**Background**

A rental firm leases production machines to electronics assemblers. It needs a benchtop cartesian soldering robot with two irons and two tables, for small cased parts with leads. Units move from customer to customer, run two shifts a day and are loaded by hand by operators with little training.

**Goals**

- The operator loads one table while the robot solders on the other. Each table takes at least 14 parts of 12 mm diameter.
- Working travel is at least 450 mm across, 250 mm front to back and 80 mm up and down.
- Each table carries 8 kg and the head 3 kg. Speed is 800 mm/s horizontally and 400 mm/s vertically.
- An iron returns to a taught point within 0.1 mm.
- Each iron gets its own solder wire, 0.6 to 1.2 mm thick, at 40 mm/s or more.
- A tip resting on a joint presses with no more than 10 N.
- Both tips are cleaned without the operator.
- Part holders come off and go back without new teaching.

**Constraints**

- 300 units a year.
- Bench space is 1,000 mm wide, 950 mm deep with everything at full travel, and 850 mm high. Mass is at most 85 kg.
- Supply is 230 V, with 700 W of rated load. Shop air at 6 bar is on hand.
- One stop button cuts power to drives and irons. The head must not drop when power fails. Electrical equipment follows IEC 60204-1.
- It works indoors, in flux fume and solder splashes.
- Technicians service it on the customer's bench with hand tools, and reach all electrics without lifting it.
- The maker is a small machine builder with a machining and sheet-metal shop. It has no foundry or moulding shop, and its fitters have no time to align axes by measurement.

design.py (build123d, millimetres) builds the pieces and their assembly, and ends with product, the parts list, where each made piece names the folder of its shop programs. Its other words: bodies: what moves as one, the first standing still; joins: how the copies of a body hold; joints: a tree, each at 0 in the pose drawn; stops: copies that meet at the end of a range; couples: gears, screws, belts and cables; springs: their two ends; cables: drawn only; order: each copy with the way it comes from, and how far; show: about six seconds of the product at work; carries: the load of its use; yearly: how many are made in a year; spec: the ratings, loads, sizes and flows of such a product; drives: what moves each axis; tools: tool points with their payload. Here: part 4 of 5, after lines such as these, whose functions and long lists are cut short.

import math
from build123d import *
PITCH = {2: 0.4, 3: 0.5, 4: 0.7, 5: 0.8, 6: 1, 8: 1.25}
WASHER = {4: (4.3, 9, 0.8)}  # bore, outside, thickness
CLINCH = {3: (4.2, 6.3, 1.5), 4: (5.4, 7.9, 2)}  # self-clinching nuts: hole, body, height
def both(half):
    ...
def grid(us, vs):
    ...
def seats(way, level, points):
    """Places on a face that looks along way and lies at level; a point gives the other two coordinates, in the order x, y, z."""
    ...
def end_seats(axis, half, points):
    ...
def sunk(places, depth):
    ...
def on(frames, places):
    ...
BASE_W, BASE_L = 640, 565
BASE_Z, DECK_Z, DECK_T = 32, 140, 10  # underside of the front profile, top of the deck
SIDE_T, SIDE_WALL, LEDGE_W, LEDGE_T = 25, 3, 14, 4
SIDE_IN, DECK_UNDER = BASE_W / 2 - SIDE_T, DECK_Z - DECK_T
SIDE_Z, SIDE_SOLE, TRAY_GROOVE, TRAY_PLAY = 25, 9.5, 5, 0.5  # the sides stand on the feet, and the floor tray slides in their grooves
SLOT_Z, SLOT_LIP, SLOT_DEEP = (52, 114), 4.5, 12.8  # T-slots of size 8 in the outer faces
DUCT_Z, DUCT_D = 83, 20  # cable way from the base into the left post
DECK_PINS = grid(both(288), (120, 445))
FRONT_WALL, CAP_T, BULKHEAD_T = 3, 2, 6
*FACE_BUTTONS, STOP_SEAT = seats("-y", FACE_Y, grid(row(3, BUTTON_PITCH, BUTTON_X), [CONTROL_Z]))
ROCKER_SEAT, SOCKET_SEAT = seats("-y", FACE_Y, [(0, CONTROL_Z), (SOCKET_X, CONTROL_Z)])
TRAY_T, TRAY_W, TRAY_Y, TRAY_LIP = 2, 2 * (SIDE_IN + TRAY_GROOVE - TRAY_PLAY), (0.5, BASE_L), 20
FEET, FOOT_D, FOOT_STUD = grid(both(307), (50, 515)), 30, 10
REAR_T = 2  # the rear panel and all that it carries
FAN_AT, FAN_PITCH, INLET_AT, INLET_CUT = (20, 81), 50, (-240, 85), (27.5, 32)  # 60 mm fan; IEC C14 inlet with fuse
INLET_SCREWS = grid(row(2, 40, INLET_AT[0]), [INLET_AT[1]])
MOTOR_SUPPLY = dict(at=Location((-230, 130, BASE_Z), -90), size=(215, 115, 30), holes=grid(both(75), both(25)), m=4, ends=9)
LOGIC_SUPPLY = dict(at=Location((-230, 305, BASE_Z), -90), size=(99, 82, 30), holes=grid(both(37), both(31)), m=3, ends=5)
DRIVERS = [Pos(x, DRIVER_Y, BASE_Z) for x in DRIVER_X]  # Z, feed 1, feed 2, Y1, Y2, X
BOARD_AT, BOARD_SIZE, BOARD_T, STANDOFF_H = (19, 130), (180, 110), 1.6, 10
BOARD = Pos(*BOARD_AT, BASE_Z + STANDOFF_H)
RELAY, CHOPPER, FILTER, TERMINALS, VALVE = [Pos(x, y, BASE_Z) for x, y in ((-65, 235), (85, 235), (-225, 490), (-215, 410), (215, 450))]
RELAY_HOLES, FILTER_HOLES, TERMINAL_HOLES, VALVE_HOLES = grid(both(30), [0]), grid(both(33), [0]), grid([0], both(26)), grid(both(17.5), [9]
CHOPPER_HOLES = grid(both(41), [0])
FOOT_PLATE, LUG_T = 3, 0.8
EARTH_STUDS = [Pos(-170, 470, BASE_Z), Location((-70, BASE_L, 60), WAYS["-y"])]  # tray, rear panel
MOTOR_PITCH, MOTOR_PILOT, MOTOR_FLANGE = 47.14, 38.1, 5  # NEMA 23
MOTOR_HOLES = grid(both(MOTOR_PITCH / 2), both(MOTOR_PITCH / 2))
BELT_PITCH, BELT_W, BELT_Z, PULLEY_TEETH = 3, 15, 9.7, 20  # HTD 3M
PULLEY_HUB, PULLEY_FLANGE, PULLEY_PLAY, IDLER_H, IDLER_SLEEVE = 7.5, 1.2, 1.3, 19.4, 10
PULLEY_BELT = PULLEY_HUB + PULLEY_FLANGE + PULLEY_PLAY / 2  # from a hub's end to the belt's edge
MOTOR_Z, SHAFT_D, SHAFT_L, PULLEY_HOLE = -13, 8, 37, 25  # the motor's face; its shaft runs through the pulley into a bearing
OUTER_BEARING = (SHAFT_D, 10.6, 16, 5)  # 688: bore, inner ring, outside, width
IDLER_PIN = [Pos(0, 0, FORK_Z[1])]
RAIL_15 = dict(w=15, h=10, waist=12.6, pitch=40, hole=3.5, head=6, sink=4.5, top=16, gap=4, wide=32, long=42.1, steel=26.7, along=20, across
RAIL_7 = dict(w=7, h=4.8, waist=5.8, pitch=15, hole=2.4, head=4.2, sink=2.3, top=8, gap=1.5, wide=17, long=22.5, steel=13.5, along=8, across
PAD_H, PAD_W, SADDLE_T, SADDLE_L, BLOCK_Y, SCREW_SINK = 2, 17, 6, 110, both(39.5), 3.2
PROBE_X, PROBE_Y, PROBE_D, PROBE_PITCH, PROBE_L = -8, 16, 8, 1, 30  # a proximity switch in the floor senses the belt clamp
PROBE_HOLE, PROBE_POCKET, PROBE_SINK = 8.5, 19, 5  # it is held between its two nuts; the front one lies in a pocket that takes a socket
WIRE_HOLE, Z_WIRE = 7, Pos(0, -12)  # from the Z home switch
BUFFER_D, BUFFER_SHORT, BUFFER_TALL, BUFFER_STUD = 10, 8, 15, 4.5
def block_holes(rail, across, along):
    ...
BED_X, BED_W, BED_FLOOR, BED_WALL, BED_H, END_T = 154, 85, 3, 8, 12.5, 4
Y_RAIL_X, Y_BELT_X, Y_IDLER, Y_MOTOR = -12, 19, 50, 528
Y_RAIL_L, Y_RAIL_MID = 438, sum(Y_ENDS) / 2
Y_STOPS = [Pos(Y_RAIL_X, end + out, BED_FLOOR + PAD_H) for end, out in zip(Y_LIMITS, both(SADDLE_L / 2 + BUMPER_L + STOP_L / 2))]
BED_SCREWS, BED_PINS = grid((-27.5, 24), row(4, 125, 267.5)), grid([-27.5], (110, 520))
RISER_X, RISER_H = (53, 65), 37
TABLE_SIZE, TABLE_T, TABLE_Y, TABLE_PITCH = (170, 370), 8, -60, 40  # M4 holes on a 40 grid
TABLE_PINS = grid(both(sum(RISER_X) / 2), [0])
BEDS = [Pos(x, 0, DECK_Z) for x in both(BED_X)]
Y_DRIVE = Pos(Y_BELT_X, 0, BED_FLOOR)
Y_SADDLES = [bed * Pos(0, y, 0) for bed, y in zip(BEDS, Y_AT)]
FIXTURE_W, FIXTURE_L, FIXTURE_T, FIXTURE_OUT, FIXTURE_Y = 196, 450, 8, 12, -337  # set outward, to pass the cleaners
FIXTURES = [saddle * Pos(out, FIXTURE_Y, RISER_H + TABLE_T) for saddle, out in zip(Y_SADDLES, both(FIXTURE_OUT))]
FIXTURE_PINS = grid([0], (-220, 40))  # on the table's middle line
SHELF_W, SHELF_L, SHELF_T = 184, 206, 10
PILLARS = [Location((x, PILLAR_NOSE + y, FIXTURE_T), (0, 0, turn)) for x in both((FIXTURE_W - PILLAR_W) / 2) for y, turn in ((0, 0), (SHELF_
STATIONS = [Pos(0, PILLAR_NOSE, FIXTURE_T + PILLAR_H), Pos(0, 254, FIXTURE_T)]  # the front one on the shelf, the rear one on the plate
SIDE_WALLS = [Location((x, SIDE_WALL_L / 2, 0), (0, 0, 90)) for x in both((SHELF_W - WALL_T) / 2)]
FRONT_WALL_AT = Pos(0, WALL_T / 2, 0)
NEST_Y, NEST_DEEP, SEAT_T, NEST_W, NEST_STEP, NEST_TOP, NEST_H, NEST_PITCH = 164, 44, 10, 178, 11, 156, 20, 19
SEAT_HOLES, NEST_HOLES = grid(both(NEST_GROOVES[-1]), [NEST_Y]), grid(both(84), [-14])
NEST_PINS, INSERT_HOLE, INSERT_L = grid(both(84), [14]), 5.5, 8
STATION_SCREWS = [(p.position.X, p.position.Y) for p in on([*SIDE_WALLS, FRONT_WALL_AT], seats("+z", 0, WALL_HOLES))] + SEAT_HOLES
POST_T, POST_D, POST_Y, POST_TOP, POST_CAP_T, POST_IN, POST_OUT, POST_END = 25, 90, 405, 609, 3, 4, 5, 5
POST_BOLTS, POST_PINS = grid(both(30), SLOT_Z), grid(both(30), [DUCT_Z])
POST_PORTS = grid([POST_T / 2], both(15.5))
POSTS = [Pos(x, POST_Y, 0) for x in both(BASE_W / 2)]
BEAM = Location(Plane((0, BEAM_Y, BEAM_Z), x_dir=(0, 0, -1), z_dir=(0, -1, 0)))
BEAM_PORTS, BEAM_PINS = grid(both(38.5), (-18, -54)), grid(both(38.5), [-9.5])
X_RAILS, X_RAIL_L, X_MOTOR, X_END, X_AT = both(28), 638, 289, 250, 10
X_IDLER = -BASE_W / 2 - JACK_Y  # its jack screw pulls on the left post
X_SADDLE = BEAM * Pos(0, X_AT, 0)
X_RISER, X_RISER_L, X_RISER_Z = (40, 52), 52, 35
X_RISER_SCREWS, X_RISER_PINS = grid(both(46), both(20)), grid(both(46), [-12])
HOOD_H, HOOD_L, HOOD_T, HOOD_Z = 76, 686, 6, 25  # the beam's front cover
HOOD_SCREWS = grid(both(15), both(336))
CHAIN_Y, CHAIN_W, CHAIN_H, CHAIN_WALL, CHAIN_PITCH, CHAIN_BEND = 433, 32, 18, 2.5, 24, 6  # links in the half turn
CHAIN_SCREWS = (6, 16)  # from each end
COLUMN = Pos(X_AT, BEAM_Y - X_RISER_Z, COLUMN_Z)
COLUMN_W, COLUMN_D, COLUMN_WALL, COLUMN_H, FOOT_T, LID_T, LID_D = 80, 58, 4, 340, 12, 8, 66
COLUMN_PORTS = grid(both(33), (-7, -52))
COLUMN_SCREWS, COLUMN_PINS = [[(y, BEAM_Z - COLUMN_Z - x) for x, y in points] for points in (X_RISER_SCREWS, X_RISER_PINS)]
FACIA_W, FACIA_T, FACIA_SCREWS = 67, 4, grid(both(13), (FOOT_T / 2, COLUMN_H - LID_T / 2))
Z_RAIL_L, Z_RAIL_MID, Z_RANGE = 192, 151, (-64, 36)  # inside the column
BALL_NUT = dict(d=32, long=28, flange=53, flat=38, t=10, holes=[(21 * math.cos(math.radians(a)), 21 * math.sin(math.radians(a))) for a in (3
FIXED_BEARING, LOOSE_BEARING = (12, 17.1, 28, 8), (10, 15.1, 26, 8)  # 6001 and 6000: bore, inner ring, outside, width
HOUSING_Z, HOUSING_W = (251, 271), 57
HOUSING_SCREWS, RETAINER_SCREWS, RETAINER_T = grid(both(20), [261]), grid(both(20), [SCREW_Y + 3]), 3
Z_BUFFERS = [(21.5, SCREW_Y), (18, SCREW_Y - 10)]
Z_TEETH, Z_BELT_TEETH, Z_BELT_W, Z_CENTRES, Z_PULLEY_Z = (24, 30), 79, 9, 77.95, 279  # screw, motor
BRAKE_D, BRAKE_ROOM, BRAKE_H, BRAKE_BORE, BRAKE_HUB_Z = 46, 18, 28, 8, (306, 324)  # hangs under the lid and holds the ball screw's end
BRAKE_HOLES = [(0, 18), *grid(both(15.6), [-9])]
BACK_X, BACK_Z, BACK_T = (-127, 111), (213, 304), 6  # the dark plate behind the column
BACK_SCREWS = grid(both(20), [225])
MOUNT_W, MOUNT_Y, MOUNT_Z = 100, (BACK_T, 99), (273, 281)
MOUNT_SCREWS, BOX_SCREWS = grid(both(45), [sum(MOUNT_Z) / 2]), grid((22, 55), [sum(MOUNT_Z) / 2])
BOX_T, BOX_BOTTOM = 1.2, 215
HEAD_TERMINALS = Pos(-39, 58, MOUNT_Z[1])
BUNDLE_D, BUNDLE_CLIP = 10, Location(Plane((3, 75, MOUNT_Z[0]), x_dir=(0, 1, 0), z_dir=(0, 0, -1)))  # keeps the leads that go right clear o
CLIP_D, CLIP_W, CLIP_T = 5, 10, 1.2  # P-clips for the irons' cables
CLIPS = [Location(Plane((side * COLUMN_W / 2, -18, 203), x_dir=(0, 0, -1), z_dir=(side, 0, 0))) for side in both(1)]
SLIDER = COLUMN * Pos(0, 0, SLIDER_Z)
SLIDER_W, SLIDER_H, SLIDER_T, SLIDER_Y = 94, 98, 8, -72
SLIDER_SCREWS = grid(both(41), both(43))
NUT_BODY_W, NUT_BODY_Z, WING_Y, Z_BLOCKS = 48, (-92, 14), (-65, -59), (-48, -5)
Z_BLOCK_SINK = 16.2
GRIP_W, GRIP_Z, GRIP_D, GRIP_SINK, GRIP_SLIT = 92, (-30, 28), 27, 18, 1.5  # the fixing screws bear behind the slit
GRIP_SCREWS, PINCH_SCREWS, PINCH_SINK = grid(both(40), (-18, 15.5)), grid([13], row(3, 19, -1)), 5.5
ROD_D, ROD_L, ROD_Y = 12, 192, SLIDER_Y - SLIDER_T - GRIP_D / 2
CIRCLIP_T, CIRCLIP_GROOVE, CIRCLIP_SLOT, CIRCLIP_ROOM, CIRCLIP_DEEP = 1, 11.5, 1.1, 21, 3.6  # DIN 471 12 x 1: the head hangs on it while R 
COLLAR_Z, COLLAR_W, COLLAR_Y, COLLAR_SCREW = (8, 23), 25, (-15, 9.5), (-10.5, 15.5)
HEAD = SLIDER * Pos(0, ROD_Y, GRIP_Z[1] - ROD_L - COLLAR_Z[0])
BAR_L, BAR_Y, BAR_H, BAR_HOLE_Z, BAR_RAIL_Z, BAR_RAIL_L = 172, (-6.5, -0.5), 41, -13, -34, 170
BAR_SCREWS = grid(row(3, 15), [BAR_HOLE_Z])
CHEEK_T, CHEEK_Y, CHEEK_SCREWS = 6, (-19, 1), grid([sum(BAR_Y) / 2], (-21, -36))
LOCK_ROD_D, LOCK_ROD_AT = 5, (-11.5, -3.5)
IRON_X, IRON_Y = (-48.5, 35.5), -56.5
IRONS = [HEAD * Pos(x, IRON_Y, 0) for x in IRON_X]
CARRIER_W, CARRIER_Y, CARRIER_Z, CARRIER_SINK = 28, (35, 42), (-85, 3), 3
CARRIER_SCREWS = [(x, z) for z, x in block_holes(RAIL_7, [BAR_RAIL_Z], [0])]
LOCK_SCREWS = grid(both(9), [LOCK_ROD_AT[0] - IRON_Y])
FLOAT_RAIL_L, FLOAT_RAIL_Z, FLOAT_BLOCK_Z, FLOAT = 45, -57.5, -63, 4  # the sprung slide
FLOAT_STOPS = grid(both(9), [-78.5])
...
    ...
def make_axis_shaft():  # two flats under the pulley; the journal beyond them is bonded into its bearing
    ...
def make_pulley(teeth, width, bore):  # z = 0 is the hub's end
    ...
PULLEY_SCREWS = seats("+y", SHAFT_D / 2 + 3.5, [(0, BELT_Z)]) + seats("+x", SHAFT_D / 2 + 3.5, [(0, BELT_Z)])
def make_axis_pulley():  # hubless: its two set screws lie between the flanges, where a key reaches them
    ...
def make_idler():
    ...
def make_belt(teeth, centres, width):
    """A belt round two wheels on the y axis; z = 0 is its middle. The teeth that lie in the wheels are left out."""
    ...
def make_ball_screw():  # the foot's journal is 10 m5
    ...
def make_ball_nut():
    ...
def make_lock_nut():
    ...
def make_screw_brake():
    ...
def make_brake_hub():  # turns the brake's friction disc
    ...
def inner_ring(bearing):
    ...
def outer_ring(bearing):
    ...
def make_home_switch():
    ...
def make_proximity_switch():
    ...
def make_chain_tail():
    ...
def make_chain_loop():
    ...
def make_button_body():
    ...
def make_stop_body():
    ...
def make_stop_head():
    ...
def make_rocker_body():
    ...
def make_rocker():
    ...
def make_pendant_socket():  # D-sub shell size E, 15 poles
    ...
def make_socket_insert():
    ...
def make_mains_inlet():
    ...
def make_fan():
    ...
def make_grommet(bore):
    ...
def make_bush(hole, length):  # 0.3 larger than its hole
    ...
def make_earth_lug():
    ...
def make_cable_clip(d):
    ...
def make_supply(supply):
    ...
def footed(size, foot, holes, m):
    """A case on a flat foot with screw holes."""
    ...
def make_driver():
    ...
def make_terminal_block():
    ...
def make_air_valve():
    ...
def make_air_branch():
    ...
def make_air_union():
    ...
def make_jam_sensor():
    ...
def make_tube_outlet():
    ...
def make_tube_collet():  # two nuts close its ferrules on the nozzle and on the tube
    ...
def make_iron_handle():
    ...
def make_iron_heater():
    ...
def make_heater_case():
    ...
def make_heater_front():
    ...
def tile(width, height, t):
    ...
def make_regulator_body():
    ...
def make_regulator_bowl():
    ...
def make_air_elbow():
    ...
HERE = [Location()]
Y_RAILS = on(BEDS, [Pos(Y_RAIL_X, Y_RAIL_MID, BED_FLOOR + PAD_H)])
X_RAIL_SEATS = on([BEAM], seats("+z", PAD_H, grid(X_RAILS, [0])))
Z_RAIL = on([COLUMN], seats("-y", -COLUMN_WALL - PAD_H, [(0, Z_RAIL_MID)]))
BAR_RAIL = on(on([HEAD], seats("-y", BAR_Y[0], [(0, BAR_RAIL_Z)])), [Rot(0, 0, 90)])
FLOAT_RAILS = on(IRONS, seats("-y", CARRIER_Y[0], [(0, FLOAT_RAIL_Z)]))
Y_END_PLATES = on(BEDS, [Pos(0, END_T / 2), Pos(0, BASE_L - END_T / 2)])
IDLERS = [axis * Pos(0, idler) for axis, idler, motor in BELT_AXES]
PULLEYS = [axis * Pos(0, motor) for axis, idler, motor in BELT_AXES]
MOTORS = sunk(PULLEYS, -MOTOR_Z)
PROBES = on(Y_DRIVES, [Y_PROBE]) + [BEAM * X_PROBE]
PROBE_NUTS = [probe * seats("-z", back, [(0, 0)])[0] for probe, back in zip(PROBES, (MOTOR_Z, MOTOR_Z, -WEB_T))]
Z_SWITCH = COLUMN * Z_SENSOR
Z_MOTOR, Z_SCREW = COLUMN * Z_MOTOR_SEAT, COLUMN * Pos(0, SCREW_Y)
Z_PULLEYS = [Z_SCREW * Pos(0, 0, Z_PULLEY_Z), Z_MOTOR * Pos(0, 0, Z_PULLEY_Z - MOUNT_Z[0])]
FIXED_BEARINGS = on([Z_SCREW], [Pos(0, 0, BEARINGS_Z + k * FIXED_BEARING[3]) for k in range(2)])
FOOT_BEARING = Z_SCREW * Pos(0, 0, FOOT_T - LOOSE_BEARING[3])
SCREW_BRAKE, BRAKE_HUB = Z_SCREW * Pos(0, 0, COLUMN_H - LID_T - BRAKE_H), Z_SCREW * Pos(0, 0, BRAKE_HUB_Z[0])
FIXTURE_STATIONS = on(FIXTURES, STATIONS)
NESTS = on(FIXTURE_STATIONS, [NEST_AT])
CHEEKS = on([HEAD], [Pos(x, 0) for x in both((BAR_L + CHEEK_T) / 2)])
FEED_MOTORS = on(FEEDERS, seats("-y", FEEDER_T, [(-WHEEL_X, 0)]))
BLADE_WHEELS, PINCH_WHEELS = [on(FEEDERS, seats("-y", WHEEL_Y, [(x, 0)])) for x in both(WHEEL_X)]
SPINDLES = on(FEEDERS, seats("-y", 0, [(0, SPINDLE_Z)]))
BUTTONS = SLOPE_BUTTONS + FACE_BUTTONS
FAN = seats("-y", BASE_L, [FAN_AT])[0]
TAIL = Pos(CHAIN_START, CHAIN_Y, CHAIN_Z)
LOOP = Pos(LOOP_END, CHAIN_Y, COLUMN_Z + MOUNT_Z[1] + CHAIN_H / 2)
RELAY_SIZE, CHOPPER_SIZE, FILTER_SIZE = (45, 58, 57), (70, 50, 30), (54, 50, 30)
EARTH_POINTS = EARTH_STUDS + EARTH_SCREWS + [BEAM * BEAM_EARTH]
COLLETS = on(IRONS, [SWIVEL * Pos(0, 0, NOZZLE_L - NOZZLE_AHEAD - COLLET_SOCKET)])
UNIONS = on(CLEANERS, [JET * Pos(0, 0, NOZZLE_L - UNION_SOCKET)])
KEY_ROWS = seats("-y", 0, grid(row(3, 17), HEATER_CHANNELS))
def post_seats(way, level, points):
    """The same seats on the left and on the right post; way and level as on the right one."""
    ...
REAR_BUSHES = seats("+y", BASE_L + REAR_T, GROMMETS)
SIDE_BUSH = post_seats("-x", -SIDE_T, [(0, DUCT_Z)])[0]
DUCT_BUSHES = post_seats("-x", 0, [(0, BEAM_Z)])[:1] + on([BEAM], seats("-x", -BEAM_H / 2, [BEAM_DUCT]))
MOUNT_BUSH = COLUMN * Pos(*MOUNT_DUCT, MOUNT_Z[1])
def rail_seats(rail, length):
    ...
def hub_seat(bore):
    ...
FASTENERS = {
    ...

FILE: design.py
    "front station": ("Sunk screw M4x20", FIXTURE_STATIONS[::2], seats("-z", -SHELF_T, STATION_SCREWS)),
    "rear station": ("Sunk screw M4x16", FIXTURE_STATIONS[1::2], seats("-z", -FIXTURE_T, STATION_SCREWS)),
    "nest": ("Cap screw M4x20", NESTS, seats("+z", NEST_STEP, NEST_HOLES[:1])),
    "nest knob": ("Thumb screw M4x20", NESTS, seats("+z", NEST_STEP, NEST_HOLES[1:])),
    "posts": ("Cap screw M8x16", HERE, post_seats("+x", POST_IN, POST_BOLTS)),
    "beam": ("Cap screw M6x20", HERE, post_seats("+x", POST_IN, BEAM_SCREWS)),
    "post caps": ("Sunk screw M3x10", [Pos(x, POST_Y, POST_TOP) for x in both((BASE_W + POST_T) / 2)], seats("+z", POST_CAP_T, [(0, y) for x, y in POST_PORTS])),
    "beam cover": ("Button screw M4x12", [BEAM], seats("+z", HOOD_Z + HOOD_T, HOOD_SCREWS)),
    "X rails": ("Cap screw M3x10", X_RAIL_SEATS, rail_seats(RAIL_15, X_RAIL_L)),
    "X blocks": ("Cap screw M3x6", [X_SADDLE], sunk(X_BLOCK_SCREWS, SCREW_SINK)),
    "X clamp": ("Cap screw M3x8", [X_SADDLE], sunk(X_CLAMP_SCREWS, SCREW_SINK)),
    "chain tail": ("Button screw M3x6", [TAIL], seats("+z", 2 - CHAIN_H / 2, grid(CHAIN_SCREWS, [0]))),
    "chain loop": ("Button screw M3x6", [LOOP], seats("+z", 2 - CHAIN_H / 2, grid(CHAIN_SCREWS, [0]))),
    "column": ("Cap screw M5x12", [COLUMN], seats("-y", -COLUMN_WALL, COLUMN_SCREWS)),
    "Z rail": ("Cap screw M3x10", Z_RAIL, rail_seats(RAIL_15, Z_RAIL_L)),
    "Z lid": ("Cap screw M4x12", [COLUMN], seats("+z", COLUMN_H - 4.2, COLUMN_PORTS)),
    "Z foot": ("Cap screw M4x12", [COLUMN], seats("-z", 8.2, COLUMN_PORTS)),
    "Z cover": ("Sunk screw M3x10", [COLUMN], seats("-y", -LID_D - FACIA_T, FACIA_SCREWS)),
    "retainer": ("Cap screw M3x8", [COLUMN], seats("+z", HOUSING_Z[1] + RETAINER_T, RETAINER_SCREWS)),
    "bearing housing": ("Sunk screw M5x20", [COLUMN], seats("+y", BACK_T, HOUSING_SCREWS)),
    "back plate": ("Sunk screw M4x10", [COLUMN], seats("+y", BACK_T, BACK_SCREWS)),
    "mount": ("Sunk screw M4x12", [COLUMN], seats("-y", 0, MOUNT_SCREWS)),
    "Z motor washers": ("Washer M4", [Z_MOTOR], seats("+z", MOUNT_Z[1] - MOUNT_Z[0], MOTOR_HOLES)),
    "Z motor": ("Cap screw M4x20", [Z_MOTOR], seats("+z", MOUNT_Z[1] - MOUNT_Z[0] + WASHER[4][2], MOTOR_HOLES)),
    "Z motor nuts": ("Nut M4", [Z_MOTOR], seats("-z", -MOTOR_FLANGE, MOTOR_HOLES)),
    "screw pulley": ("Set screw M4x4", Z_PULLEYS[:1], hub_seat(10)),
    "motor pulley": ("Set screw M4x4", Z_PULLEYS[1:], hub_seat(8)),
    "brake hub": ("Set screw M4x4", [BRAKE_HUB], hub_seat(BRAKE_BORE)),
    "screw brake": ("Cap screw M3x10", [Z_SCREW], seats("+z", COLUMN_H - SCREW_SINK, BRAKE_HOLES)),
    "head terminals": ("Button screw M3x10", [COLUMN * HEAD_TERMINALS], seats("+z", FOOT_PLATE, TERMINAL_HOLES)),
    "motor box": ("Button screw M3x6", [COLUMN], end_seats("x", MOUNT_W / 2 + BOX_T, BOX_SCREWS)),
    "clips": ("Button screw M4x8", [COLUMN], on(CLIPS, [Pos(clip_screw(CLIP_D), 0, 2 * CLIP_T)])),
    "bundle clip": ("Button screw M4x8", [COLUMN * BUNDLE_CLIP], [Pos(clip_screw(BUNDLE_D), 0, 2 * CLIP_T)]),
    "ball nut": ("Cap screw M4x20", [SLIDER * NUT_SEAT], seats("-z", -BALL_NUT["t"], BALL_NUT["holes"])),
    "Z blocks": ("Cap screw M3x30", [SLIDER], sunk(Z_BLOCK_SCREWS, Z_BLOCK_SINK)),
    "slider": ("Cap screw M5x12", [SLIDER], seats("-y", SLIDER_Y - SLIDER_T + 5, SLIDER_SCREWS)),
    "grip": ("Cap screw M5x16", [SLIDER], seats("-y", GRIP_FRONT + GRIP_SINK, GRIP_SCREWS)),
    "pinch": ("Cap screw M5x20", [SLIDER], seats("-y", GRIP_FRONT + PINCH_SINK, PINCH_SCREWS)),
    "collar": ("Cap screw M4x25", [HEAD], seats("-x", -COLLAR_W / 2, [COLLAR_SCREW])),
    "crossbar": ("Cap screw M4x16", [HEAD], seats("-y", BAR_Y[0], BAR_SCREWS)),
    "crossbar rail": ("Cap screw M2x6", BAR_RAIL, rail_seats(RAIL_7, BAR_RAIL_L)),
    "cheeks": ("Sunk screw M3x10", [HEAD], end_seats("x", BAR_L / 2 + CHEEK_T, CHEEK_SCREWS)),
    "lock rod": ("Set screw M3x5", CHEEKS, seats("-y", CHEEK_Y[0], [(0, LOCK_ROD_AT[1])])),
    "carrier": ("Cap screw M2x6", IRONS, seats("-y", CARRIER_Y[0] + CARRIER_SINK, CARRIER_SCREWS)),
    "spread lock": ("Cap screw M3x5", IRONS, seats("+z", LOCK_ROD_AT[1] + LOCK_ROD_D / 2 + 5, LOCK_SCREWS)),
    "float rail": ("Cap screw M2x6", FLOAT_RAILS, rail_seats(RAIL_7, FLOAT_RAIL_L)),
    "cradle": ("Cap screw M2x12", IRONS, sunk(CRADLE_SCREWS, CRADLE_SINK)),
    "float stops": ("Button screw M4x30", IRONS, seats("-y", CRADLE_Y[0], FLOAT_STOPS)),
    "strap": ("Cap screw M3x12", IRONS, seats("-y", 3 - STRAP_D, STRAP_SCREWS)),
    "arc": ("Cap screw M3x8", IRONS, seats("-z", CRADLE_Z[0] - ARC_T, ARC_SCREWS)),
    "stem": (f"Stem M5x{STEM_L}", IRONS, [Pos(0, -ARC_SLOT_R, STEM_TOP)]),
    "stem top nut": ("Thin nut M5", IRONS, [Pos(0, -ARC_SLOT_R, CRADLE_Z[0])]),
    "stem lower nut": ("Thin nut M5", IRONS, seats("-z", CRADLE_Z[0] - ARC_T, [(0, -ARC_SLOT_R)])),
    "yoke nut": ("Thin nut M5", IRONS, [Pos(0, -ARC_SLOT_R, YOKE_Z[1])]),
    "yoke lower nut": ("Thin nut M5", IRONS, seats("-z", YOKE_Z[1] - YOKE_BRIDGE, [(0, -ARC_SLOT_R)])),
    "swivel": ("Cap screw M3x10", IRONS, end_seats("x", YOKE_W / 2, [(-ARC_SLOT_R, SWIVEL_Z)])),
    "nozzle": ("Set screw M3x3", on(IRONS, [SWIVEL]), seats("-y", -NOZZLE_D / 2 - 3, [(0, 0)])),
    "spacer back": ("Cap screw M4x12", FEEDERS, seats("+y", BACK_T - FEEDER_Y, SPACER_SCREWS)),
    "spacer front": ("Sunk screw M4x12", FEEDERS, seats("-y", 0, SPACER_SCREWS)),
    "feed motor": ("Button screw M3x8", FEEDERS, seats("-y", 0, FEED_MOTOR_HOLES)),
    "blade wheel": ("Set screw M3x4", BLADE_WHEELS, seats("+y", WHEEL_BORE / 2 + 3.5, [(0, WHEEL_SET)])),
    "pinch slide": ("Cap screw M3x10", FEEDERS, seats("-y", -PINCH_T, PINCH_LOCKS)),
    "feeder frame": ("Cap screw M3x12", FEEDERS, seats("+y", FEEDER_T, FRAME_SCREWS)),
    "feeder knob": ("Thumb screw M4x16", FEEDERS[:1], seats("+x", PINCH_X[1] + 16, [KNOB_AT])),
    "feeder setting": ("Set screw M4x8", FEEDERS[1:], seats("+x", PINCH_X[1] + 8, [KNOB_AT])),
    "feeder cover": ("Button screw M3x6", FEEDERS, seats("-y", -FRAME_D - LID_SHEET, LID_SCREW)),

    "jam sensor": ("Cap screw M3x25", FEEDERS, seats("-y", JAM_SIZE[1][0], JAM_SCREWS)),
    "spindle": ("Cap screw M5x12", FEEDERS, seats("+y", FEEDER_T, [(0, SPINDLE_Z)])),
    "spool nut": ("Nylon nut M8", SPINDLES, [Pos(0, 0, SPINDLE_THREAD[0] + 4)]),
    "cleaner": ("Button screw M4x8", CLEANERS, seats("+z", CLEANER_T, CLEANER_SCREWS)),
    "jet bar": ("Button screw M3x6", CLEANERS, end_seats("x", CLEANER_W / 2, JET_BAR_SCREWS)),
    "jet post": ("Set screw M3x4", CLEANERS, seats("-y", JET_Y - JET_ROD_D / 2 - 4, [(JET_POST_X, JET_BAR_SCREWS[0][1])])),
    "knuckles": ("Set screw M3x4", on(CLEANERS, KNUCKLES), seats("-y", -6, [(0, 0)]) + seats("+y", KNUCKLE_STEP + 6, [(0, 0)])),
    "heater bracket": ("Sunk screw M4x12", HERE, seats("-x", HEATER_BRACKET_X - HEATER_BRACKET_T, HEATER_POST_SCREWS)),
    "heater": ("Button screw M4x12", HERE, seats("+x", HEATER_BRACKET_X, HEATER_SCREWS)),
    "regulator": ("Button screw M4x8", [REGULATOR], seats("+x", ANGLE_T - REGULATOR_OUT, REGULATOR_SCREWS)),
}

# Dowels: the pin, its frames, its seats on the face that it is pressed into
DOWELS = {
    "deck": ("Dowel 4x10", HERE, seats("-z", DECK_UNDER, DECK_PINS), 6),
    "column": ("Dowel 4x10", [X_SADDLE], seats("+z", X_RISER_Z, X_RISER_PINS), 6),
    "bed": ("Dowel 4x12", BEDS, seats("+z", 0, BED_PINS), 9),
    "nest": ("Dowel 4x12", NESTS, seats("+z", 0, NEST_PINS), 7),
    "table": ("Dowel 5x14", Y_SADDLES, seats("+z", RISER_H, TABLE_PINS), 8),
    "fixture": ("Dowel 5x14", Y_SADDLES, seats("+z", RISER_H + TABLE_T, FIXTURE_PINS), 8),
    "beam": ("Dowel 5x14", [BEAM], end_seats("y", BASE_W / 2, BEAM_PINS), 10),
    "idler": ("Dowel 5x26", IDLERS, IDLER_PIN, 26.5),
    "posts": ("Dowel 6x30", HERE, post_seats("+x", 0, POST_PINS), 26),
}


def placed(piece, places):
    return [place * piece for place in places]


def fasteners(name):
    return placed(make_fastener(name), [place for kind, frames, places in FASTENERS.values() if kind == name for place in on(frames, places)])


def dowels(name):
    return placed(make_dowel(name), [place for kind, frames, places, depth in DOWELS.values() if kind == name for place in sunk(on(frames, places), depth)])


if __name__ == "__main__":
    assembly = Compound(children=[
        Location() * make_left_side(),  # Left side
        Location() * make_right_side(),  # Right side
        Location() * make_deck(),  # Deck
        Location() * make_bulkhead(),  # Bulkhead
        Location() * make_front_panel(),  # Front panel
        *placed(make_front_cap(), [Pos(x, 0) for x in both((BASE_W - CAP_T) / 2)]),  # Front cap
        Location() * make_floor_tray(),  # Floor tray
        Location() * make_rear_panel(),  # Rear panel
        *placed(make_rubber_foot(), seats("+z", SIDE_Z, FEET)),  # Rubber foot
        *placed(make_button_body(), BUTTONS),  # Button body
        *placed(round_bar(12, 5), sunk(BUTTONS, 3)),  # Button cap
        *placed(hex_ring(16, 18, 3), sunk(BUTTONS, FRONT_WALL + 3)),  # Button nut
        STOP_SEAT * make_stop_body(),  # Stop button body
        STOP_SEAT * make_stop_head(),  # Stop button head
        STOP_SEAT * Pos(0, 0, -FRONT_WALL - 4) * ring(16, 20, 4),  # Stop button nut
        ROCKER_SEAT * make_rocker_body(),  # Mains switch body
        ROCKER_SEAT * make_rocker(),  # Mains switch rocker
        SOCKET_SEAT * make_pendant_socket(),  # Pendant socket
        SOCKET_SEAT * make_socket_insert(),  # Socket insert
        seats("+y", BASE_L + REAR_T, [INLET_AT])[0] * make_mains_inlet(),  # Mains inlet
        FAN * make_fan(),  # Fan
        REAR_BUSHES[0] * make_grommet(7),  # Cord grip
        REAR_BUSHES[1] * make_grommet(10),  # Grommet
        SIDE_BUSH * make_bush(DUCT_D, SIDE_T + POST_IN),  # Side bush
        *placed(make_bush(DUCT_D, 3), DUCT_BUSHES),  # Duct bush
        MOUNT_BUSH * make_bush(DUCT_D, MOUNT_Z[1] - MOUNT_Z[0]),  # Mount bush
        Z_SWITCH * Z_WIRE * make_bush(WIRE_HOLE, COLUMN_WALL),  # Wire bush
        *placed(make_clinch_nut(4), on(TRAY_NUTS[4], seats("-z", -TRAY_T, [(0, 0)])) + LIP_NUTS),  # Clinch nut M4
        *placed(make_clinch_nut(3), on(TRAY_NUTS[3], seats("-z", -TRAY_T, [(0, 0)])) + seats("-y", BASE_L, INLET_SCREWS)),  # Clinch nut M3
        *placed(make_clinch_stud(), sunk(EARTH_STUDS, TRAY_T)),  # Earth stud
        *placed(ring(4.3, 8, LUG_T), EARTH_POINTS),  # Earth lock washer
        *placed(make_earth_lug(), sunk(EARTH_POINTS, -LUG_T)),  # Earth lug
        MOTOR_SUPPLY["at"] * make_supply(MOTOR_SUPPLY),  # Motor supply
        LOGIC_SUPPLY["at"] * make_supply(LOGIC_SUPPLY),  # Logic supply
        *placed(make_driver(), DRIVERS),  # Stepper driver
        RELAY * footed(RELAY_SIZE, (70, 16), RELAY_HOLES, 4),  # Motor relay
        CHOPPER * footed(CHOPPER_SIZE, (92, 16), CHOPPER_HOLES, 4),  # Brake chopper
        FILTER * footed(FILTER_SIZE, (76, 16), FILTER_HOLES, 4),  # Mains filter
        TERMINALS * make_terminal_block(),  # Terminal block
        COLUMN * HEAD_TERMINALS * make_terminal_block(),  # Signal terminals
        VALVE * make_air_valve(),  # Air valve
        *placed(ring(3, CLINCH[3][0], TRAY_T + STANDOFF_H), sunk(STANDOFFS, TRAY_T)),  # Standoff
        BOARD * make_motion_board(),  # Motion board
        *placed(make_y_bed(), BEDS),  # Y bed
        *placed(make_y_cover(), BEDS),  # Y cover
        *placed(make_y_end_plate(), Y_END_PLATES),  # Y end plate
        *placed(make_rail(RAIL_15, Y_RAIL_L), Y_RAILS),  # Y rail
        *placed(make_block(RAIL_15), on(Y_SADDLES, seats("+z", BED_FLOOR + PAD_H, grid([Y_RAIL_X], BLOCK_Y)))),  # Y block
        *placed(make_y_saddle(), Y_SADDLES),  # Y saddle
        *placed(make_table(), Y_SADDLES),  # Table
        *placed(make_axis_motor(76), MOTORS),  # Axis motor
        *placed(make_axis_shaft(), MOTORS),  # Axis motor shaft
        *placed(make_axis_pulley(), PULLEYS),  # Pulley
        *placed(make_pulley_bracket(), PULLEYS),  # Pulley bracket
        *placed(inner_ring(OUTER_BEARING), sunk(PULLEYS, -IDLER_H)),  # Pulley bearing inner ring
        *placed(outer_ring(OUTER_BEARING), sunk(PULLEYS, -IDLER_H)),  # Pulley bearing outer ring
        PULLEYS[2] * make_motor_spacer(),  # Motor spacer
        *placed(make_idler_fork(), IDLERS),  # Idler fork
        *placed(make_belt_anchor(), IDLERS[:2]),  # Belt anchor
        *placed(make_idler(), sunk(IDLERS, -BELT_Z)),  # Idler
        *placed(ring(5, IDLER_SLEEVE, IDLER_H), IDLERS),  # Idler sleeve
        *placed(make_belt(2 * [PULLEY_TEETH], Y_MOTOR - Y_IDLER, BELT_W), sunk(IDLERS[:2], -BELT_Z)),  # Y belt
        IDLERS[2] * Pos(0, 0, BELT_Z) * make_belt(2 * [PULLEY_TEETH], X_MOTOR - X_IDLER, BELT_W),  # X belt
        *placed(make_belt_clamp(), on(Y_SADDLES, [Y_DRIVE]) + [X_SADDLE * Rot(0, 0, 180)]),  # Belt clamp
        Z_SWITCH * make_home_switch(),  # Home switch
        *placed(make_proximity_switch(), PROBES),  # Proximity switch
        *placed(hex_ring(PROBE_D, 13, 4), PROBE_NUTS + sunk(PROBES, PROBE_SINK)),  # Proximity switch nut
        *placed(make_end_stop(), on(BEDS, Y_STOPS)),  # End stop
        *placed(make_bumper(), on(Y_SADDLES, Y_BUMPERS) + on([X_SADDLE], X_BUMPERS)),  # Bumper
        COLUMN * Pos(*Z_BUFFERS[0], FOOT_T) * make_buffer(BUFFER_TALL),  # Tall buffer
        COLUMN * seats("-z", HOUSING_Z[0], Z_BUFFERS[1:])[0] * make_buffer(BUFFER_SHORT),  # Short buffer
        *placed(make_fixture_plate(), FIXTURES),  # Fixture plate
        *placed(make_fixture_pillar(), on(FIXTURES, PILLARS)),  # Fixture pillar
        *placed(make_fixture_shelf(), on(FIXTURES, STATIONS[:1])),  # Fixture shelf
        *placed(make_side_wall(), on(FIXTURE_STATIONS, SIDE_WALLS)),  # Side wall
        *placed(make_front_wall(), on(FIXTURE_STATIONS, [FRONT_WALL_AT])),  # Front wall
        *placed(make_nest_seat(), FIXTURE_STATIONS),  # Nest seat
        *placed(make_nest_bar(), NESTS),  # Nest bar
        *placed(ring(4, INSERT_HOLE + 0.08, INSERT_L), on(NESTS, seats("+z", -INSERT_L, NEST_HOLES[1:]))),  # Thread insert
        *placed(make_slot_nut(), post_seats("+x", -SLOT_LIP, POST_BOLTS)),  # Slot nut
        POSTS[0] * make_left_post(),  # Left post
        POSTS[1] * make_right_post(),  # Right post
        *placed(make_post_cap(), FASTENERS["post caps"][1]),  # Post cap
        BEAM * make_beam(),  # Beam
        BEAM * make_beam_cover(),  # Beam cover
        *placed(make_rail(RAIL_15, X_RAIL_L), X_RAIL_SEATS),  # X rail
        *placed(make_block(RAIL_15), on([X_SADDLE], seats("+z", PAD_H, grid(X_RAILS, BLOCK_Y)))),  # X block
        X_SADDLE * make_x_saddle(),  # X saddle
        TAIL * make_chain_tail(),  # Chain tail
        LOOP * make_chain_loop(),  # Chain loop
        COLUMN * make_z_housing(),  # Z housing
        COLUMN * make_z_lid(),  # Z lid
        COLUMN * make_z_foot(),  # Z foot
        COLUMN * make_z_cover(),  # Z cover
        COLUMN * make_bearing_housing(),  # Bearing housing
        COLUMN * make_bearing_retainer(),  # Bearing retainer
        COLUMN * make_back_plate(),  # Back plate
        COLUMN * make_motor_mount(),  # Motor mount
        COLUMN * make_motor_box(),  # Motor box
        *placed(make_cable_clip(CLIP_D), on([COLUMN], CLIPS)),  # Cable clip
        COLUMN * BUNDLE_CLIP * make_cable_clip(BUNDLE_D),  # Bundle clip
        Z_RAIL[0] * make_rail(RAIL_15, Z_RAIL_L),  # Z rail
        *placed(make_block(RAIL_15), on([SLIDER], seats("-y", -COLUMN_WALL - PAD_H, grid([0], Z_BLOCKS)))),  # Z block
        Z_SCREW * make_ball_screw(),  # Ball screw
        SLIDER * NUT_SEAT * make_ball_nut(),  # Ball nut
        *placed(inner_ring(FIXED_BEARING), FIXED_BEARINGS),  # Top bearing inner ring
        *placed(outer_ring(FIXED_BEARING), FIXED_BEARINGS),  # Top bearing outer ring
        FOOT_BEARING * inner_ring(LOOSE_BEARING),  # Foot bearing inner ring
        FOOT_BEARING * outer_ring(LOOSE_BEARING),  # Foot bearing outer ring
        Z_SCREW * Pos(0, 0, HOUSING_Z[1]) * make_lock_nut(),  # Lock nut
        SCREW_BRAKE * make_screw_brake(),  # Screw brake
        BRAKE_HUB * make_brake_hub(),  # Brake hub
        Z_MOTOR * make_axis_motor(56, 1),  # Z motor
        Z_MOTOR * make_shaft(8, 21, 18),  # Z motor shaft
        Z_PULLEYS[0] * make_pulley(Z_TEETH[0], Z_BELT_W, 10),  # Screw pulley
        Z_PULLEYS[1] * make_pulley(Z_TEETH[1], Z_BELT_W, 8),  # Z motor pulley
        Z_PULLEYS[0] * Pos(0, 0, PULLEY_BELT + Z_BELT_W / 2) * make_belt(Z_TEETH, Z_CENTRES, Z_BELT_W),  # Z belt
        SLIDER * make_z_saddle(),  # Z saddle
        SLIDER * make_slider_plate(),  # Slider plate
        SLIDER * make_rod_grip(),  # Rod grip
        HEAD * Pos(0, 0, COLLAR_Z[0]) * make_head_rod(),  # Head rod
        SLIDER * Pos(0, ROD_Y, GRIP_Z[1] - CIRCLIP_DEEP) * make_circlip(),  # Rod circlip
        HEAD * make_rod_collar(),  # Rod collar
        HEAD * make_crossbar(),  # Crossbar
        *placed(make_crossbar_cheek(), CHEEKS),  # Crossbar cheek
        HEAD * seats("+x", -BAR_L / 2 - CHEEK_T, [LOCK_ROD_AT])[0] * make_lock_rod(),  # Lock rod
        BAR_RAIL[0] * make_rail(RAIL_7, BAR_RAIL_L),  # Crossbar rail
        *placed(make_block(RAIL_7), on(BAR_RAIL, [Pos(0, -x) for x in IRON_X])),  # Crossbar block
        *placed(make_iron_carrier(), IRONS),  # Iron carrier
        *placed(make_rail(RAIL_7, FLOAT_RAIL_L), FLOAT_RAILS),  # Float rail
        *placed(make_block(RAIL_7), on(FLOAT_RAILS, [Pos(0, FLOAT_BLOCK_Z - FLOAT_RAIL_Z)])),  # Float block
        *placed(make_float_spring(), on(IRONS, [Pos(0, SPRING_Y, SPRING_Z[0])])),  # Float spring
        *placed(make_iron_cradle(), IRONS),  # Iron cradle
        *placed(make_iron_strap(), IRONS),  # Iron strap
        *placed(make_iron_handle(), IRONS),  # Iron handle
        *placed(make_iron_heater(), IRONS),  # Iron heater
        *placed(make_nozzle_arc(), IRONS),  # Nozzle arc
        *placed(make_nozzle_yoke(), IRONS),  # Nozzle yoke
        *placed(make_nozzle_swivel(), on(IRONS, [SWIVEL])),  # Nozzle swivel
        *placed(make_nozzle(), sunk(on(IRONS, [SWIVEL]), NOZZLE_AHEAD) + on(CLEANERS, [JET])),  # Nozzle
        *placed(make_tube_collet(), COLLETS),  # Tube collet
        *placed(make_feeder_spacer(), FEEDERS),  # Feeder spacer
        *placed(make_feeder_plate(), FEEDERS),  # Feeder plate
        *placed(make_feeder_frame(), FEEDERS),  # Feeder frame
        *placed(make_feeder_cover(), FEEDERS),  # Feeder cover
        *placed(make_feed_motor(), FEED_MOTORS),  # Feed motor
        *placed(make_shaft(WHEEL_BORE, 24, 15), FEED_MOTORS),  # Feed motor shaft
        *placed(make_blade_wheel(), BLADE_WHEELS),  # Blade wheel
        *placed(make_pinch_wheel(), PINCH_WHEELS),  # Pinch wheel
        *placed(make_feed_gear(), BLADE_WHEELS + on(PINCH_WHEELS, [Rot(0, 0, 180 / GEAR_TEETH)])),  # Feed gear
        *placed(make_pinch_slide(), FEEDERS),  # Pinch slide
        *placed(make_axle_screw(), on(FEEDERS, seats("-y", -PINCH_T, [(WHEEL_X, 0)]))),  # Axle screw
        *placed(make_jam_sensor(), FEEDERS),  # Jam sensor
        *placed(make_tube_outlet(), on(FEEDERS, seats("-z", FEEDER_BOTTOM, [(0, WIRE_Y)]))),  # Tube outlet
        *placed(make_spool_spindle(), SPINDLES),  # Spool spindle
        *placed(make_cleaner_body(), CLEANERS),  # Cleaner body
        *placed(make_cleaner_side(), CLEANERS),  # Cleaner side
        *placed(make_cleaner_hood(), CLEANERS),  # Cleaner hood
        *placed(make_dross_drawer(), on(CLEANERS, [Pos(0, DRAWER_Y)])),  # Dross drawer
        *placed(tile(*PAD_SIZE), on(CLEANERS, [Pos(0, PAD_Y, 2 * CLEANER_T)])),  # Wire pad
        *placed(make_jet_bar(), CLEANERS),  # Jet bar
        *placed(make_jet_rod(), on(CLEANERS, [Pos(JET_POST_X, JET_Y, JET_BAR_Z[0]), *seats("+x", -JET_ROD_L / 2, [(JET_Y + KNUCKLE_STEP, JET_Z)])])),  # Jet rod
        *placed(make_knuckle(), on(CLEANERS, KNUCKLES)),  # Knuckle
        *placed(make_air_union(), UNIONS),  # Air union
        BRANCH * make_air_branch(),  # Air branch
        BRANCH * Pos(0, 0, -DECK_T - 4) * hex_ring(12, 17, 4),  # Air branch nut
        Pos(HEATER_BRACKET_X, 0) * make_heater_bracket(),  # Heater bracket
        HEATER * make_heater_case(),  # Heater controller
        HEATER * make_heater_front(),  # Heater front
        *placed(round_bar(10, 3), on([HEATER], KEY_ROWS)),  # Heater key
        *placed(tile(11, 15, 4), on([HEATER], seats("-y", 0, [(21, z - 38) for z in HEATER_CHANNELS]))),  # Heater switch
        *placed(tile(26, 12, 0.6), on([HEATER], seats("-y", 0, [(0, z + 22) for z in HEATER_CHANNELS]))),  # Heater display
        REGULATOR * make_regulator_bracket(),  # Regulator bracket
        REGULATOR * make_regulator_body(),  # Regulator
        REGULATOR * make_regulator_bowl(),  # Regulator bowl
        REGULATOR * Pos(0, 0, REGULATOR_BODY / 2 + ANGLE_T) * ring(REGULATOR_NECK, 31, 10),  # Regulator ring
        *placed(make_air_elbow(), on([REGULATOR], ELBOW_SEATS)),  # Air elbow
        *fasteners("Button screw M3x6"),  # Button screw M3x6
        *fasteners("Button screw M3x8"),  # Button screw M3x8
        *fasteners("Button screw M3x10"),  # Button screw M3x10
        *fasteners("Button screw M4x6"),  # Button screw M4x6
        *fasteners("Button screw M4x8"),  # Button screw M4x8
        *fasteners("Button screw M4x10"),  # Button screw M4x10
        *fasteners("Button screw M4x12"),  # Button screw M4x12
        *fasteners("Button screw M4x30"),  # Button screw M4x30
        *fasteners("Button screw M4x35"),  # Button screw M4x35
        *fasteners("Button screw M5x12"),  # Button screw M5x12
        *fasteners("Cap screw M2x6"),  # Cap screw M2x6
        *fasteners("Cap screw M2x12"),  # Cap screw M2x12
        *fasteners("Cap screw M3x5"),  # Cap screw M3x5
        *fasteners("Cap screw M3x6"),  # Cap screw M3x6
        *fasteners("Cap screw M3x8"),  # Cap screw M3x8
        *fasteners("Cap screw M3x10"),  # Cap screw M3x10
        *fasteners("Cap screw M3x12"),  # Cap screw M3x12
        *fasteners("Cap screw M3x25"),  # Cap screw M3x25
        *fasteners("Cap screw M3x30"),  # Cap screw M3x30
        *fasteners("Cap screw M4x10"),  # Cap screw M4x10
        *fasteners("Cap screw M4x12"),  # Cap screw M4x12
        *fasteners("Cap screw M4x16"),  # Cap screw M4x16
        *fasteners("Cap screw M4x20"),  # Cap screw M4x20
        *fasteners("Cap screw M4x25"),  # Cap screw M4x25
        *fasteners("Cap screw M4x30"),  # Cap screw M4x30
        *fasteners("Cap screw M5x12"),  # Cap screw M5x12
        *fasteners("Cap screw M5x16"),  # Cap screw M5x16
        *fasteners("Cap screw M5x20"),  # Cap screw M5x20
        *fasteners("Cap screw M5x25"),  # Cap screw M5x25
        *fasteners("Cap screw M5x30"),  # Cap screw M5x30
        *fasteners("Cap screw M6x20"),  # Cap screw M6x20
        *fasteners("Cap screw M8x16"),  # Cap screw M8x16
        *fasteners("Nut M4"),  # Nut M4
        *fasteners("Nylon nut M8"),  # Nylon nut M8
        *fasteners("Set screw M3x3"),  # Set screw M3x3
        *fasteners("Set screw M3x4"),  # Set screw M3x4
        *fasteners("Set screw M3x5"),  # Set screw M3x5
        *fasteners("Set screw M4x4"),  # Set screw M4x4
        *fasteners("Set screw M4x8"),  # Set screw M4x8
        *fasteners("Stem M5x80"),  # Stem M5x80
        *fasteners("Sunk screw M3x10"),  # Sunk screw M3x10
        *fasteners("Sunk screw M4x10"),  # Sunk screw M4x10
        *fasteners("Sunk screw M4x12"),  # Sunk screw M4x12
        *fasteners("Sunk screw M4x16"),  # Sunk screw M4x16
        *fasteners("Sunk screw M4x20"),  # Sunk screw M4x20
        *fasteners("Sunk screw M5x20"),  # Sunk screw M5x20
        *fasteners("Thin nut M5"),  # Thin nut M5
        *fasteners("Thumb screw M4x16"),  # Thumb screw M4x16
        *fasteners("Thumb screw M4x20"),  # Thumb screw M4x20
        *fasteners("Washer M4"),  # Washer M4
        *dowels("Dowel 4x10"),  # Dowel 4x10
        *dowels("Dowel 4x12"),  # Dowel 4x12
        *dowels("Dowel 5x14"),  # Dowel 5x14
        *dowels("Dowel 5x26"),  # Dowel 5x26
        *dowels("Dowel 6x30"),  # Dowel 6x30
    ])


# ================================================================ product
UP, DOWN, FRONT, REAR, LEFT, RIGHT = [0, 0, 1], [0, 0, -1], [0, -1, 0], [0, 1, 0], [-1, 0, 0], [1, 0, 0]
SIDES = (0, 1)  # left, right


def point(frame, *local):
    return [round(v, 3) for v in (frame * Pos(*local)).position]


def way(frame):
    return [round(v, 6) for v in Plane(frame).z_dir]


def lot(name, count, k=0):
    """The k-th run of count copies of a piece."""
    return [f"{name}-{k * count + n + 1}" for n in range(count)]


def each(k, *names):
    return [f"{name}-{k + 1}" for name in names]


def members(group, k=None, table=FASTENERS):
    """Name and place of a group's fasteners or dowels: all, or those in its k-th frame."""
    name, frames, places = table[group][:3]
    earlier = list(table.values())[:list(table).index(group)]
    before = sum(len(f) * len(p) for kind, f, p, *depth in earlier if kind == name)
    found = [(f"{name}-{before + n + 1}", place) for n, place in enumerate(on(frames, places))]
    return found if k is None else found[k * len(places):(k + 1) * len(places)]


def pins(*groups, k=None):
    return [name for group in groups for name, place in members(group, k, DOWELS)]


def fixings(*groups, k=None):
    return [name for group in groups for name, place in members(group, k)]


def put(toward, travel, *copies):
    return {"put": list(copies), "from": toward, "travel": travel}


def fasten(*groups, k=None, travel=None):
    """Steps for groups of fasteners, each along its own axis."""
    steps = []
    for group in groups:
        length = travel or thread_of(FASTENERS[group][0])[-1] + 20
        ways = {}
        for name, place in members(group, k):
            ways.setdefault(tuple(way(place)), []).append(name)
        steps += [put(list(toward), length, *names) for toward, names in ways.items()]
    return steps


def pin(group, k=None):
    """Steps that press a group's dowels in."""
    ways = {}
    for name, place in members(group, k, DOWELS):
        ways.setdefault(tuple(way(place)), []).append(name)
    return [put(list(toward), DOWELS[group][3] + 10, *names) for toward, names in ways.items()]

def aside(name, steps, toward, travel):
    """A group that is built on the bench, and then put in."""
    return [{"group": name, "steps": steps}, put(toward, travel, "@" + name)]


def made(material, finish, *names, **more):
    return {name: {"folder": name.lower().replace(" ", "_"), "material": material, "finish": finish, **more} for name in names}


def bought(what, material, finish, grams, *threads, **more):
    return {"bought": what, "material": material, "finish": finish, "grams": grams, **({"threads": list(threads)} if threads else {}), **more}


def male(d, z0, z1, pitch=None):
    return {"male": True, "d": d, "pitch": pitch or PITCH[d], "from": [0, 0, z0], "to": [0, 0, z1]}


def female(places, d, depth, pitch=None):
    return [{"male": False, "d": d, "pitch": pitch or PITCH[d], "from": point(place, 0, 0, 0), "to": point(place, 0, 0, -depth)} for place in places]


def fastener(name):
    kind, _, size = name.rpartition(" ")
    if kind == "Thumb screw":
        return bought(f"knurled thumb screw {size}, head 11", "stainless steel 304", "stainless steel", 5, male(4, 0, -thread_of(name)[1]))
    standard = {"Cap screw": "ISO4762", "Button screw": "ISO7380", "Sunk screw": "ISO10642", "Set screw": "ISO4026", "Stem": "ROD", "Nut": "ISO4032", "Thin nut": "ISO4035", "Nylon nut": "ISO7040", "Washer": "ISO7089"}
    return {"bought": f"{standard[kind]} {size}", **({"finish": "zinc steel"} if kind == "Button screw" else {})}


def guide(name, rail, length):
    what = f"profile rail and carriages miniature {rail['w']}, standard, {length} long"
    per_mm, grams = {15: (1.06, 59), 7: (0.22, 10)}[rail["w"]]
    holes = female(seats("+z", rail["top"], block_holes(rail, [0], [0])), rail["m"], rail["deep"])
    return {f"{name} rail": bought(what, "bearing steel", "ground steel", round(per_mm * length)), f"{name} block": bought(what, "bearing steel", "ground steel", grams, *holes)}


def unit(what, **parts):
    """The parts of one bought unit: material, finish, grams and threads of each."""
    return {name.replace("_", " "): bought(what, *part) for name, part in parts.items()}


def pulley(teeth, width, bore, grams):
    return bought(f"timing pulley HTD 3M, {teeth} teeth, {width} mm belt, bore {bore}", "aluminium 6061-T6", SILVER, grams, *female(hub_seat(bore), 4, 3.5))


def supply(what, sizes, grams):
    return bought(what, "aluminium 5052-H32", SILVER, grams, *female(seats("-z", 0, sizes["holes"]), sizes["m"], sizes["m"] + 2))


SILVER, DARK, BLACK, STEEL, ORANGE = "aluminium", "#3a3c40 paint", "black plastic", "stainless steel", "#c8401a plastic"
PIECES = {
    **made("aluminium 6063-T6", SILVER, "Left side", "Right side", "Front panel", "Y bed", "Y cover", "Y saddle", "Left post", "Right post", "Beam", "Beam cover", "Z housing"),
    **made("aluminium 6061-T6", SILVER, "Deck", "Y end plate", "Table", "Belt clamp", "Post cap", "X saddle", "Z lid", "Z foot", "Z cover", "Bearing housing", "Motor mount", "Z saddle",
           "Slider plate", "Rod grip", "Rod collar", "Crossbar cheek", "Iron carrier", "Iron cradle", "Iron strap", "Nozzle arc", "Nozzle yoke", "Feeder spacer", "Feeder plate",
           "Feeder frame", "Pinch slide", "Spool spindle", "Jet bar", "Knuckle", "Heater bracket", "Bulkhead", "Pulley bracket", "Idler fork", "Belt anchor", "Motor spacer", "End stop"),
    **made("aluminium 6061-T6", DARK, "Back plate", "Crossbar"),
    **made("aluminium 5052-H32", SILVER, "Front cap", "Rear panel", "Feeder cover"),
    **made("steel DC01", DARK, "Motor box", "Regulator bracket"),
    **made("galvanised steel DX51D", "zinc steel", "Floor tray"),
    **made("stainless steel 304", STEEL, "Cleaner body", "Cleaner side", "Cleaner hood", "Dross drawer", "Bearing retainer"),
    **made("stainless steel 303", STEEL, "Lock rod", "Jet rod", "Nozzle swivel", "Nozzle"),
    **made("hardened shaft steel", "chrome", "Head rod"),
    **made("alloy steel 42CrMo4", "ground steel", "Blade wheel", "Pinch wheel"),
    **made("brass C360", "brass", "Feed gear"),
    **made("stainless steel 304", STEEL, "Float spring"),
    **made("phenolic laminate", ORANGE, "Fixture plate", "Fixture pillar", "Fixture shelf", "Side wall", "Front wall", "Nest seat"),
    **made("phenolic laminate", "#9cc49a plastic", "Nest bar"),
    **made("FR4", "green", "Motion board"),
    **made("rubber NBR", "black rubber", "Bumper"),
    **{name: {"bought": name.replace("Dowel", "ISO2338")} for name, *where in DOWELS.values()},
    **{name: fastener(name) for name, frames, places in FASTENERS.values()},
    **guide("Y", RAIL_15, Y_RAIL_L), **guide("X", RAIL_15, X_RAIL_L), **guide("Z", RAIL_15, Z_RAIL_L),
    **guide("Crossbar", RAIL_7, BAR_RAIL_L), **guide("Float", RAIL_7, FLOAT_RAIL_L),
    **unit("NEMA stepper motor 23, 56 x 76, shaft 8 x 37 with two flats, 2.3 N m, 5 A, 1.8 mH, with socket", Axis_motor=("mild steel", DARK, 1080), Axis_motor_shaft=("mild steel", STEEL, 17)),
    **unit("NEMA stepper motor 23, 56 x 56, D shaft 8, 1.3 N m, 4 A, 1.6 mH, with socket", Z_motor=("mild steel", DARK, 750), Z_motor_shaft=("mild steel", STEEL, 11)),
    **unit("NEMA stepper motor 17, 42 x 40, D shaft 5, 0.42 N m, 1.7 A, with socket", Feed_motor=("mild steel", DARK, 280, *female(seats("+z", 0, grid(both(15.5), both(15.5))), 3, 4.5)), Feed_motor_shaft=("mild steel", STEEL, 5)),
    **unit("ball screw and nut 16 x 16, ends machined", Ball_screw=("bearing steel", "ground steel", 425, male(12, HOUSING_Z[1], Z_PULLEY_Z, 1)), Ball_nut=("bearing steel", "ground steel", 228)),
    **unit("toothed idler HTD 3M, 20 teeth, 15 mm belt, with two ball bearings, bore 5", Idler=("aluminium 6061-T6", SILVER, 12), Idler_sleeve=("bearing steel", STEEL, 9)),
    **{f"{place} bearing {side} ring": {"bought": f"BEARING {size}"} for place, size in (("Top", 6001), ("Foot", 6000), ("Pulley", 688)) for side in ("inner", "outer")},
    "Lock nut": bought("ball screw lock nut M12 x 1", "steel C45", "blackened steel", 8, *female([Rot(180, 0, 0)], 12, 7, 1)),
    "Screw brake": bought("spring brake 24 V 5 W, 0.3 N m, 46 x 28, with friction disc", "mild steel", DARK, 200, *female(seats("+z", BRAKE_H, BRAKE_HOLES), 3, 7)),
    "Brake hub": bought("splined hub for the spring brake's friction disc, bore 8", "steel C45", "blackened steel", 17, *female(hub_seat(BRAKE_BORE), 4, 3.5)),
    "Pulley": bought(f"hubless timing pulley HTD 3M, {PULLEY_TEETH} teeth, {BELT_W} mm belt, bore {SHAFT_D}", "aluminium 6061-T6", SILVER, 10, *female(PULLEY_SCREWS, 4, 3.5)),
    "Screw pulley": pulley(Z_TEETH[0], Z_BELT_W, 10, 13),
    "Z motor pulley": pulley(Z_TEETH[1], Z_BELT_W, 8, 23),
    "Y belt": bought("timing belt HTD 3M, 15 wide, steel cords, open, 1014 long", "rubber", "black rubber", 36, flexible=True),
    "X belt": bought("timing belt HTD 3M, 15 wide, steel cords, open, 1224 long", "rubber", "black rubber", 43, flexible=True),
    "Z belt": bought(f"timing belt HTD 3M, 9 wide, {Z_BELT_TEETH} teeth", "rubber", "black rubber", 5, flexible=True),
    "Rod circlip": bought("shaft circlip DIN 471 12 x 1, groove 11.5 x 1.1", "spring steel", "blackened steel", 0.5),
    "Thread insert": bought("knurled press-in insert for laminates, M4, 8 long", "brass", "brass", 0.8, *female([Pos(0, 0, INSERT_L)], 4, INSERT_L)),
    "Tall buffer": bought("rubber stop 10 x 15 with stud M4", "rubber", "black rubber", 2.5, male(4, 0, -BUFFER_STUD)),
    "Short buffer": bought("rubber stop 10 x 8 with stud M4", "rubber", "black rubber", 1.5, male(4, 0, -BUFFER_STUD)),
    "Rubber foot": bought("rubber foot with stud 30 x 25, M8 x 10", "rubber", "black rubber", 32, male(8, 0, FOOT_STUD)),
    "Slot nut": bought("slide-in slot nut with spring ball, slot 8, M8, 22 long", "mild steel", "zinc steel", 12.6, *female([Pos(0, 0, 1.2)], 8, 7.6)),
    "Standoff": {"bought": "STANDOFF M3x12"},
    **{f"Clinch nut M{m}": {"bought": f"CLINCH M{m}"} for m in CLINCH},
    "Set screw M4x8": bought("set screw M4 x 8 with a nylon locking patch", "alloy steel", "blackened steel", 0.5, male(4, 0, -8)),
    "Axle screw": bought("precision shoulder screw 5 x 14 (+0.05), M4, 12.9", "alloy steel", "blackened steel", 4.5, male(4, 0, -AXLE_THREAD)),
    "Home switch": bought("slotted optical switch 24 V, slot 5", "pc", BLACK, 1.5),
    "Proximity switch": bought("inductive proximity switch M8 x 1, flush, 2 mm on all metals, NPN 24 V", "brass", "nickel", 8, male(PROBE_D, -0.7, 3 - PROBE_L, PROBE_PITCH)),
    "Proximity switch nut": bought("sensor nut M8 x 1, 13 across flats", "brass", "nickel", 3, *female([Rot(180, 0, 0)], PROBE_D, 4, PROBE_PITCH)),
    "Jam sensor": bought("solder wire run-out and jam sensor 24 V", "aluminium 6061-T6", SILVER, 30),
    "Tube outlet": bought("locking guide tube fitting M6 with snout, for solder wire 0.6 to 1.2", "stainless steel 304", STEEL, 11, male(6, 0, -7)),
    "Tube collet": bought("compression union with nuts and ferrules, 4 mm pipe to 2.5 mm PTFE tube", "stainless steel 304", STEEL, 4),
    "Chain tail": bought("cable chain 14 x 25, pitch 24, fixed end with tie comb", "PA6-GF30", BLACK, 25),
    "Chain loop": bought("cable chain 14 x 25, pitch 24, moving end with tie comb", "PA6-GF30", BLACK, 70),
    **unit("stainless push button for a 16 hole, momentary, 24 V 1 A", Button_body=("stainless steel 304", STEEL, 12, male(16, -0.5, -12, 1)), Button_cap=("stainless steel 304", STEEL, 3)),
    **unit("mushroom stop button for a 16 hole, head 27, twist release, 2 NC, 24 V 3 A", Stop_button_body=("pa6", BLACK, 8, male(16, -0.5, -9.5, 1)), Stop_button_head=("pa6", "red plastic", 7)),
    **unit("red lit mains rocker 24 x 21, 2-pole, 230 V 6 A", Mains_switch_body=("pa6", BLACK, 7), Mains_switch_rocker=("pc", "red plastic", 2)),
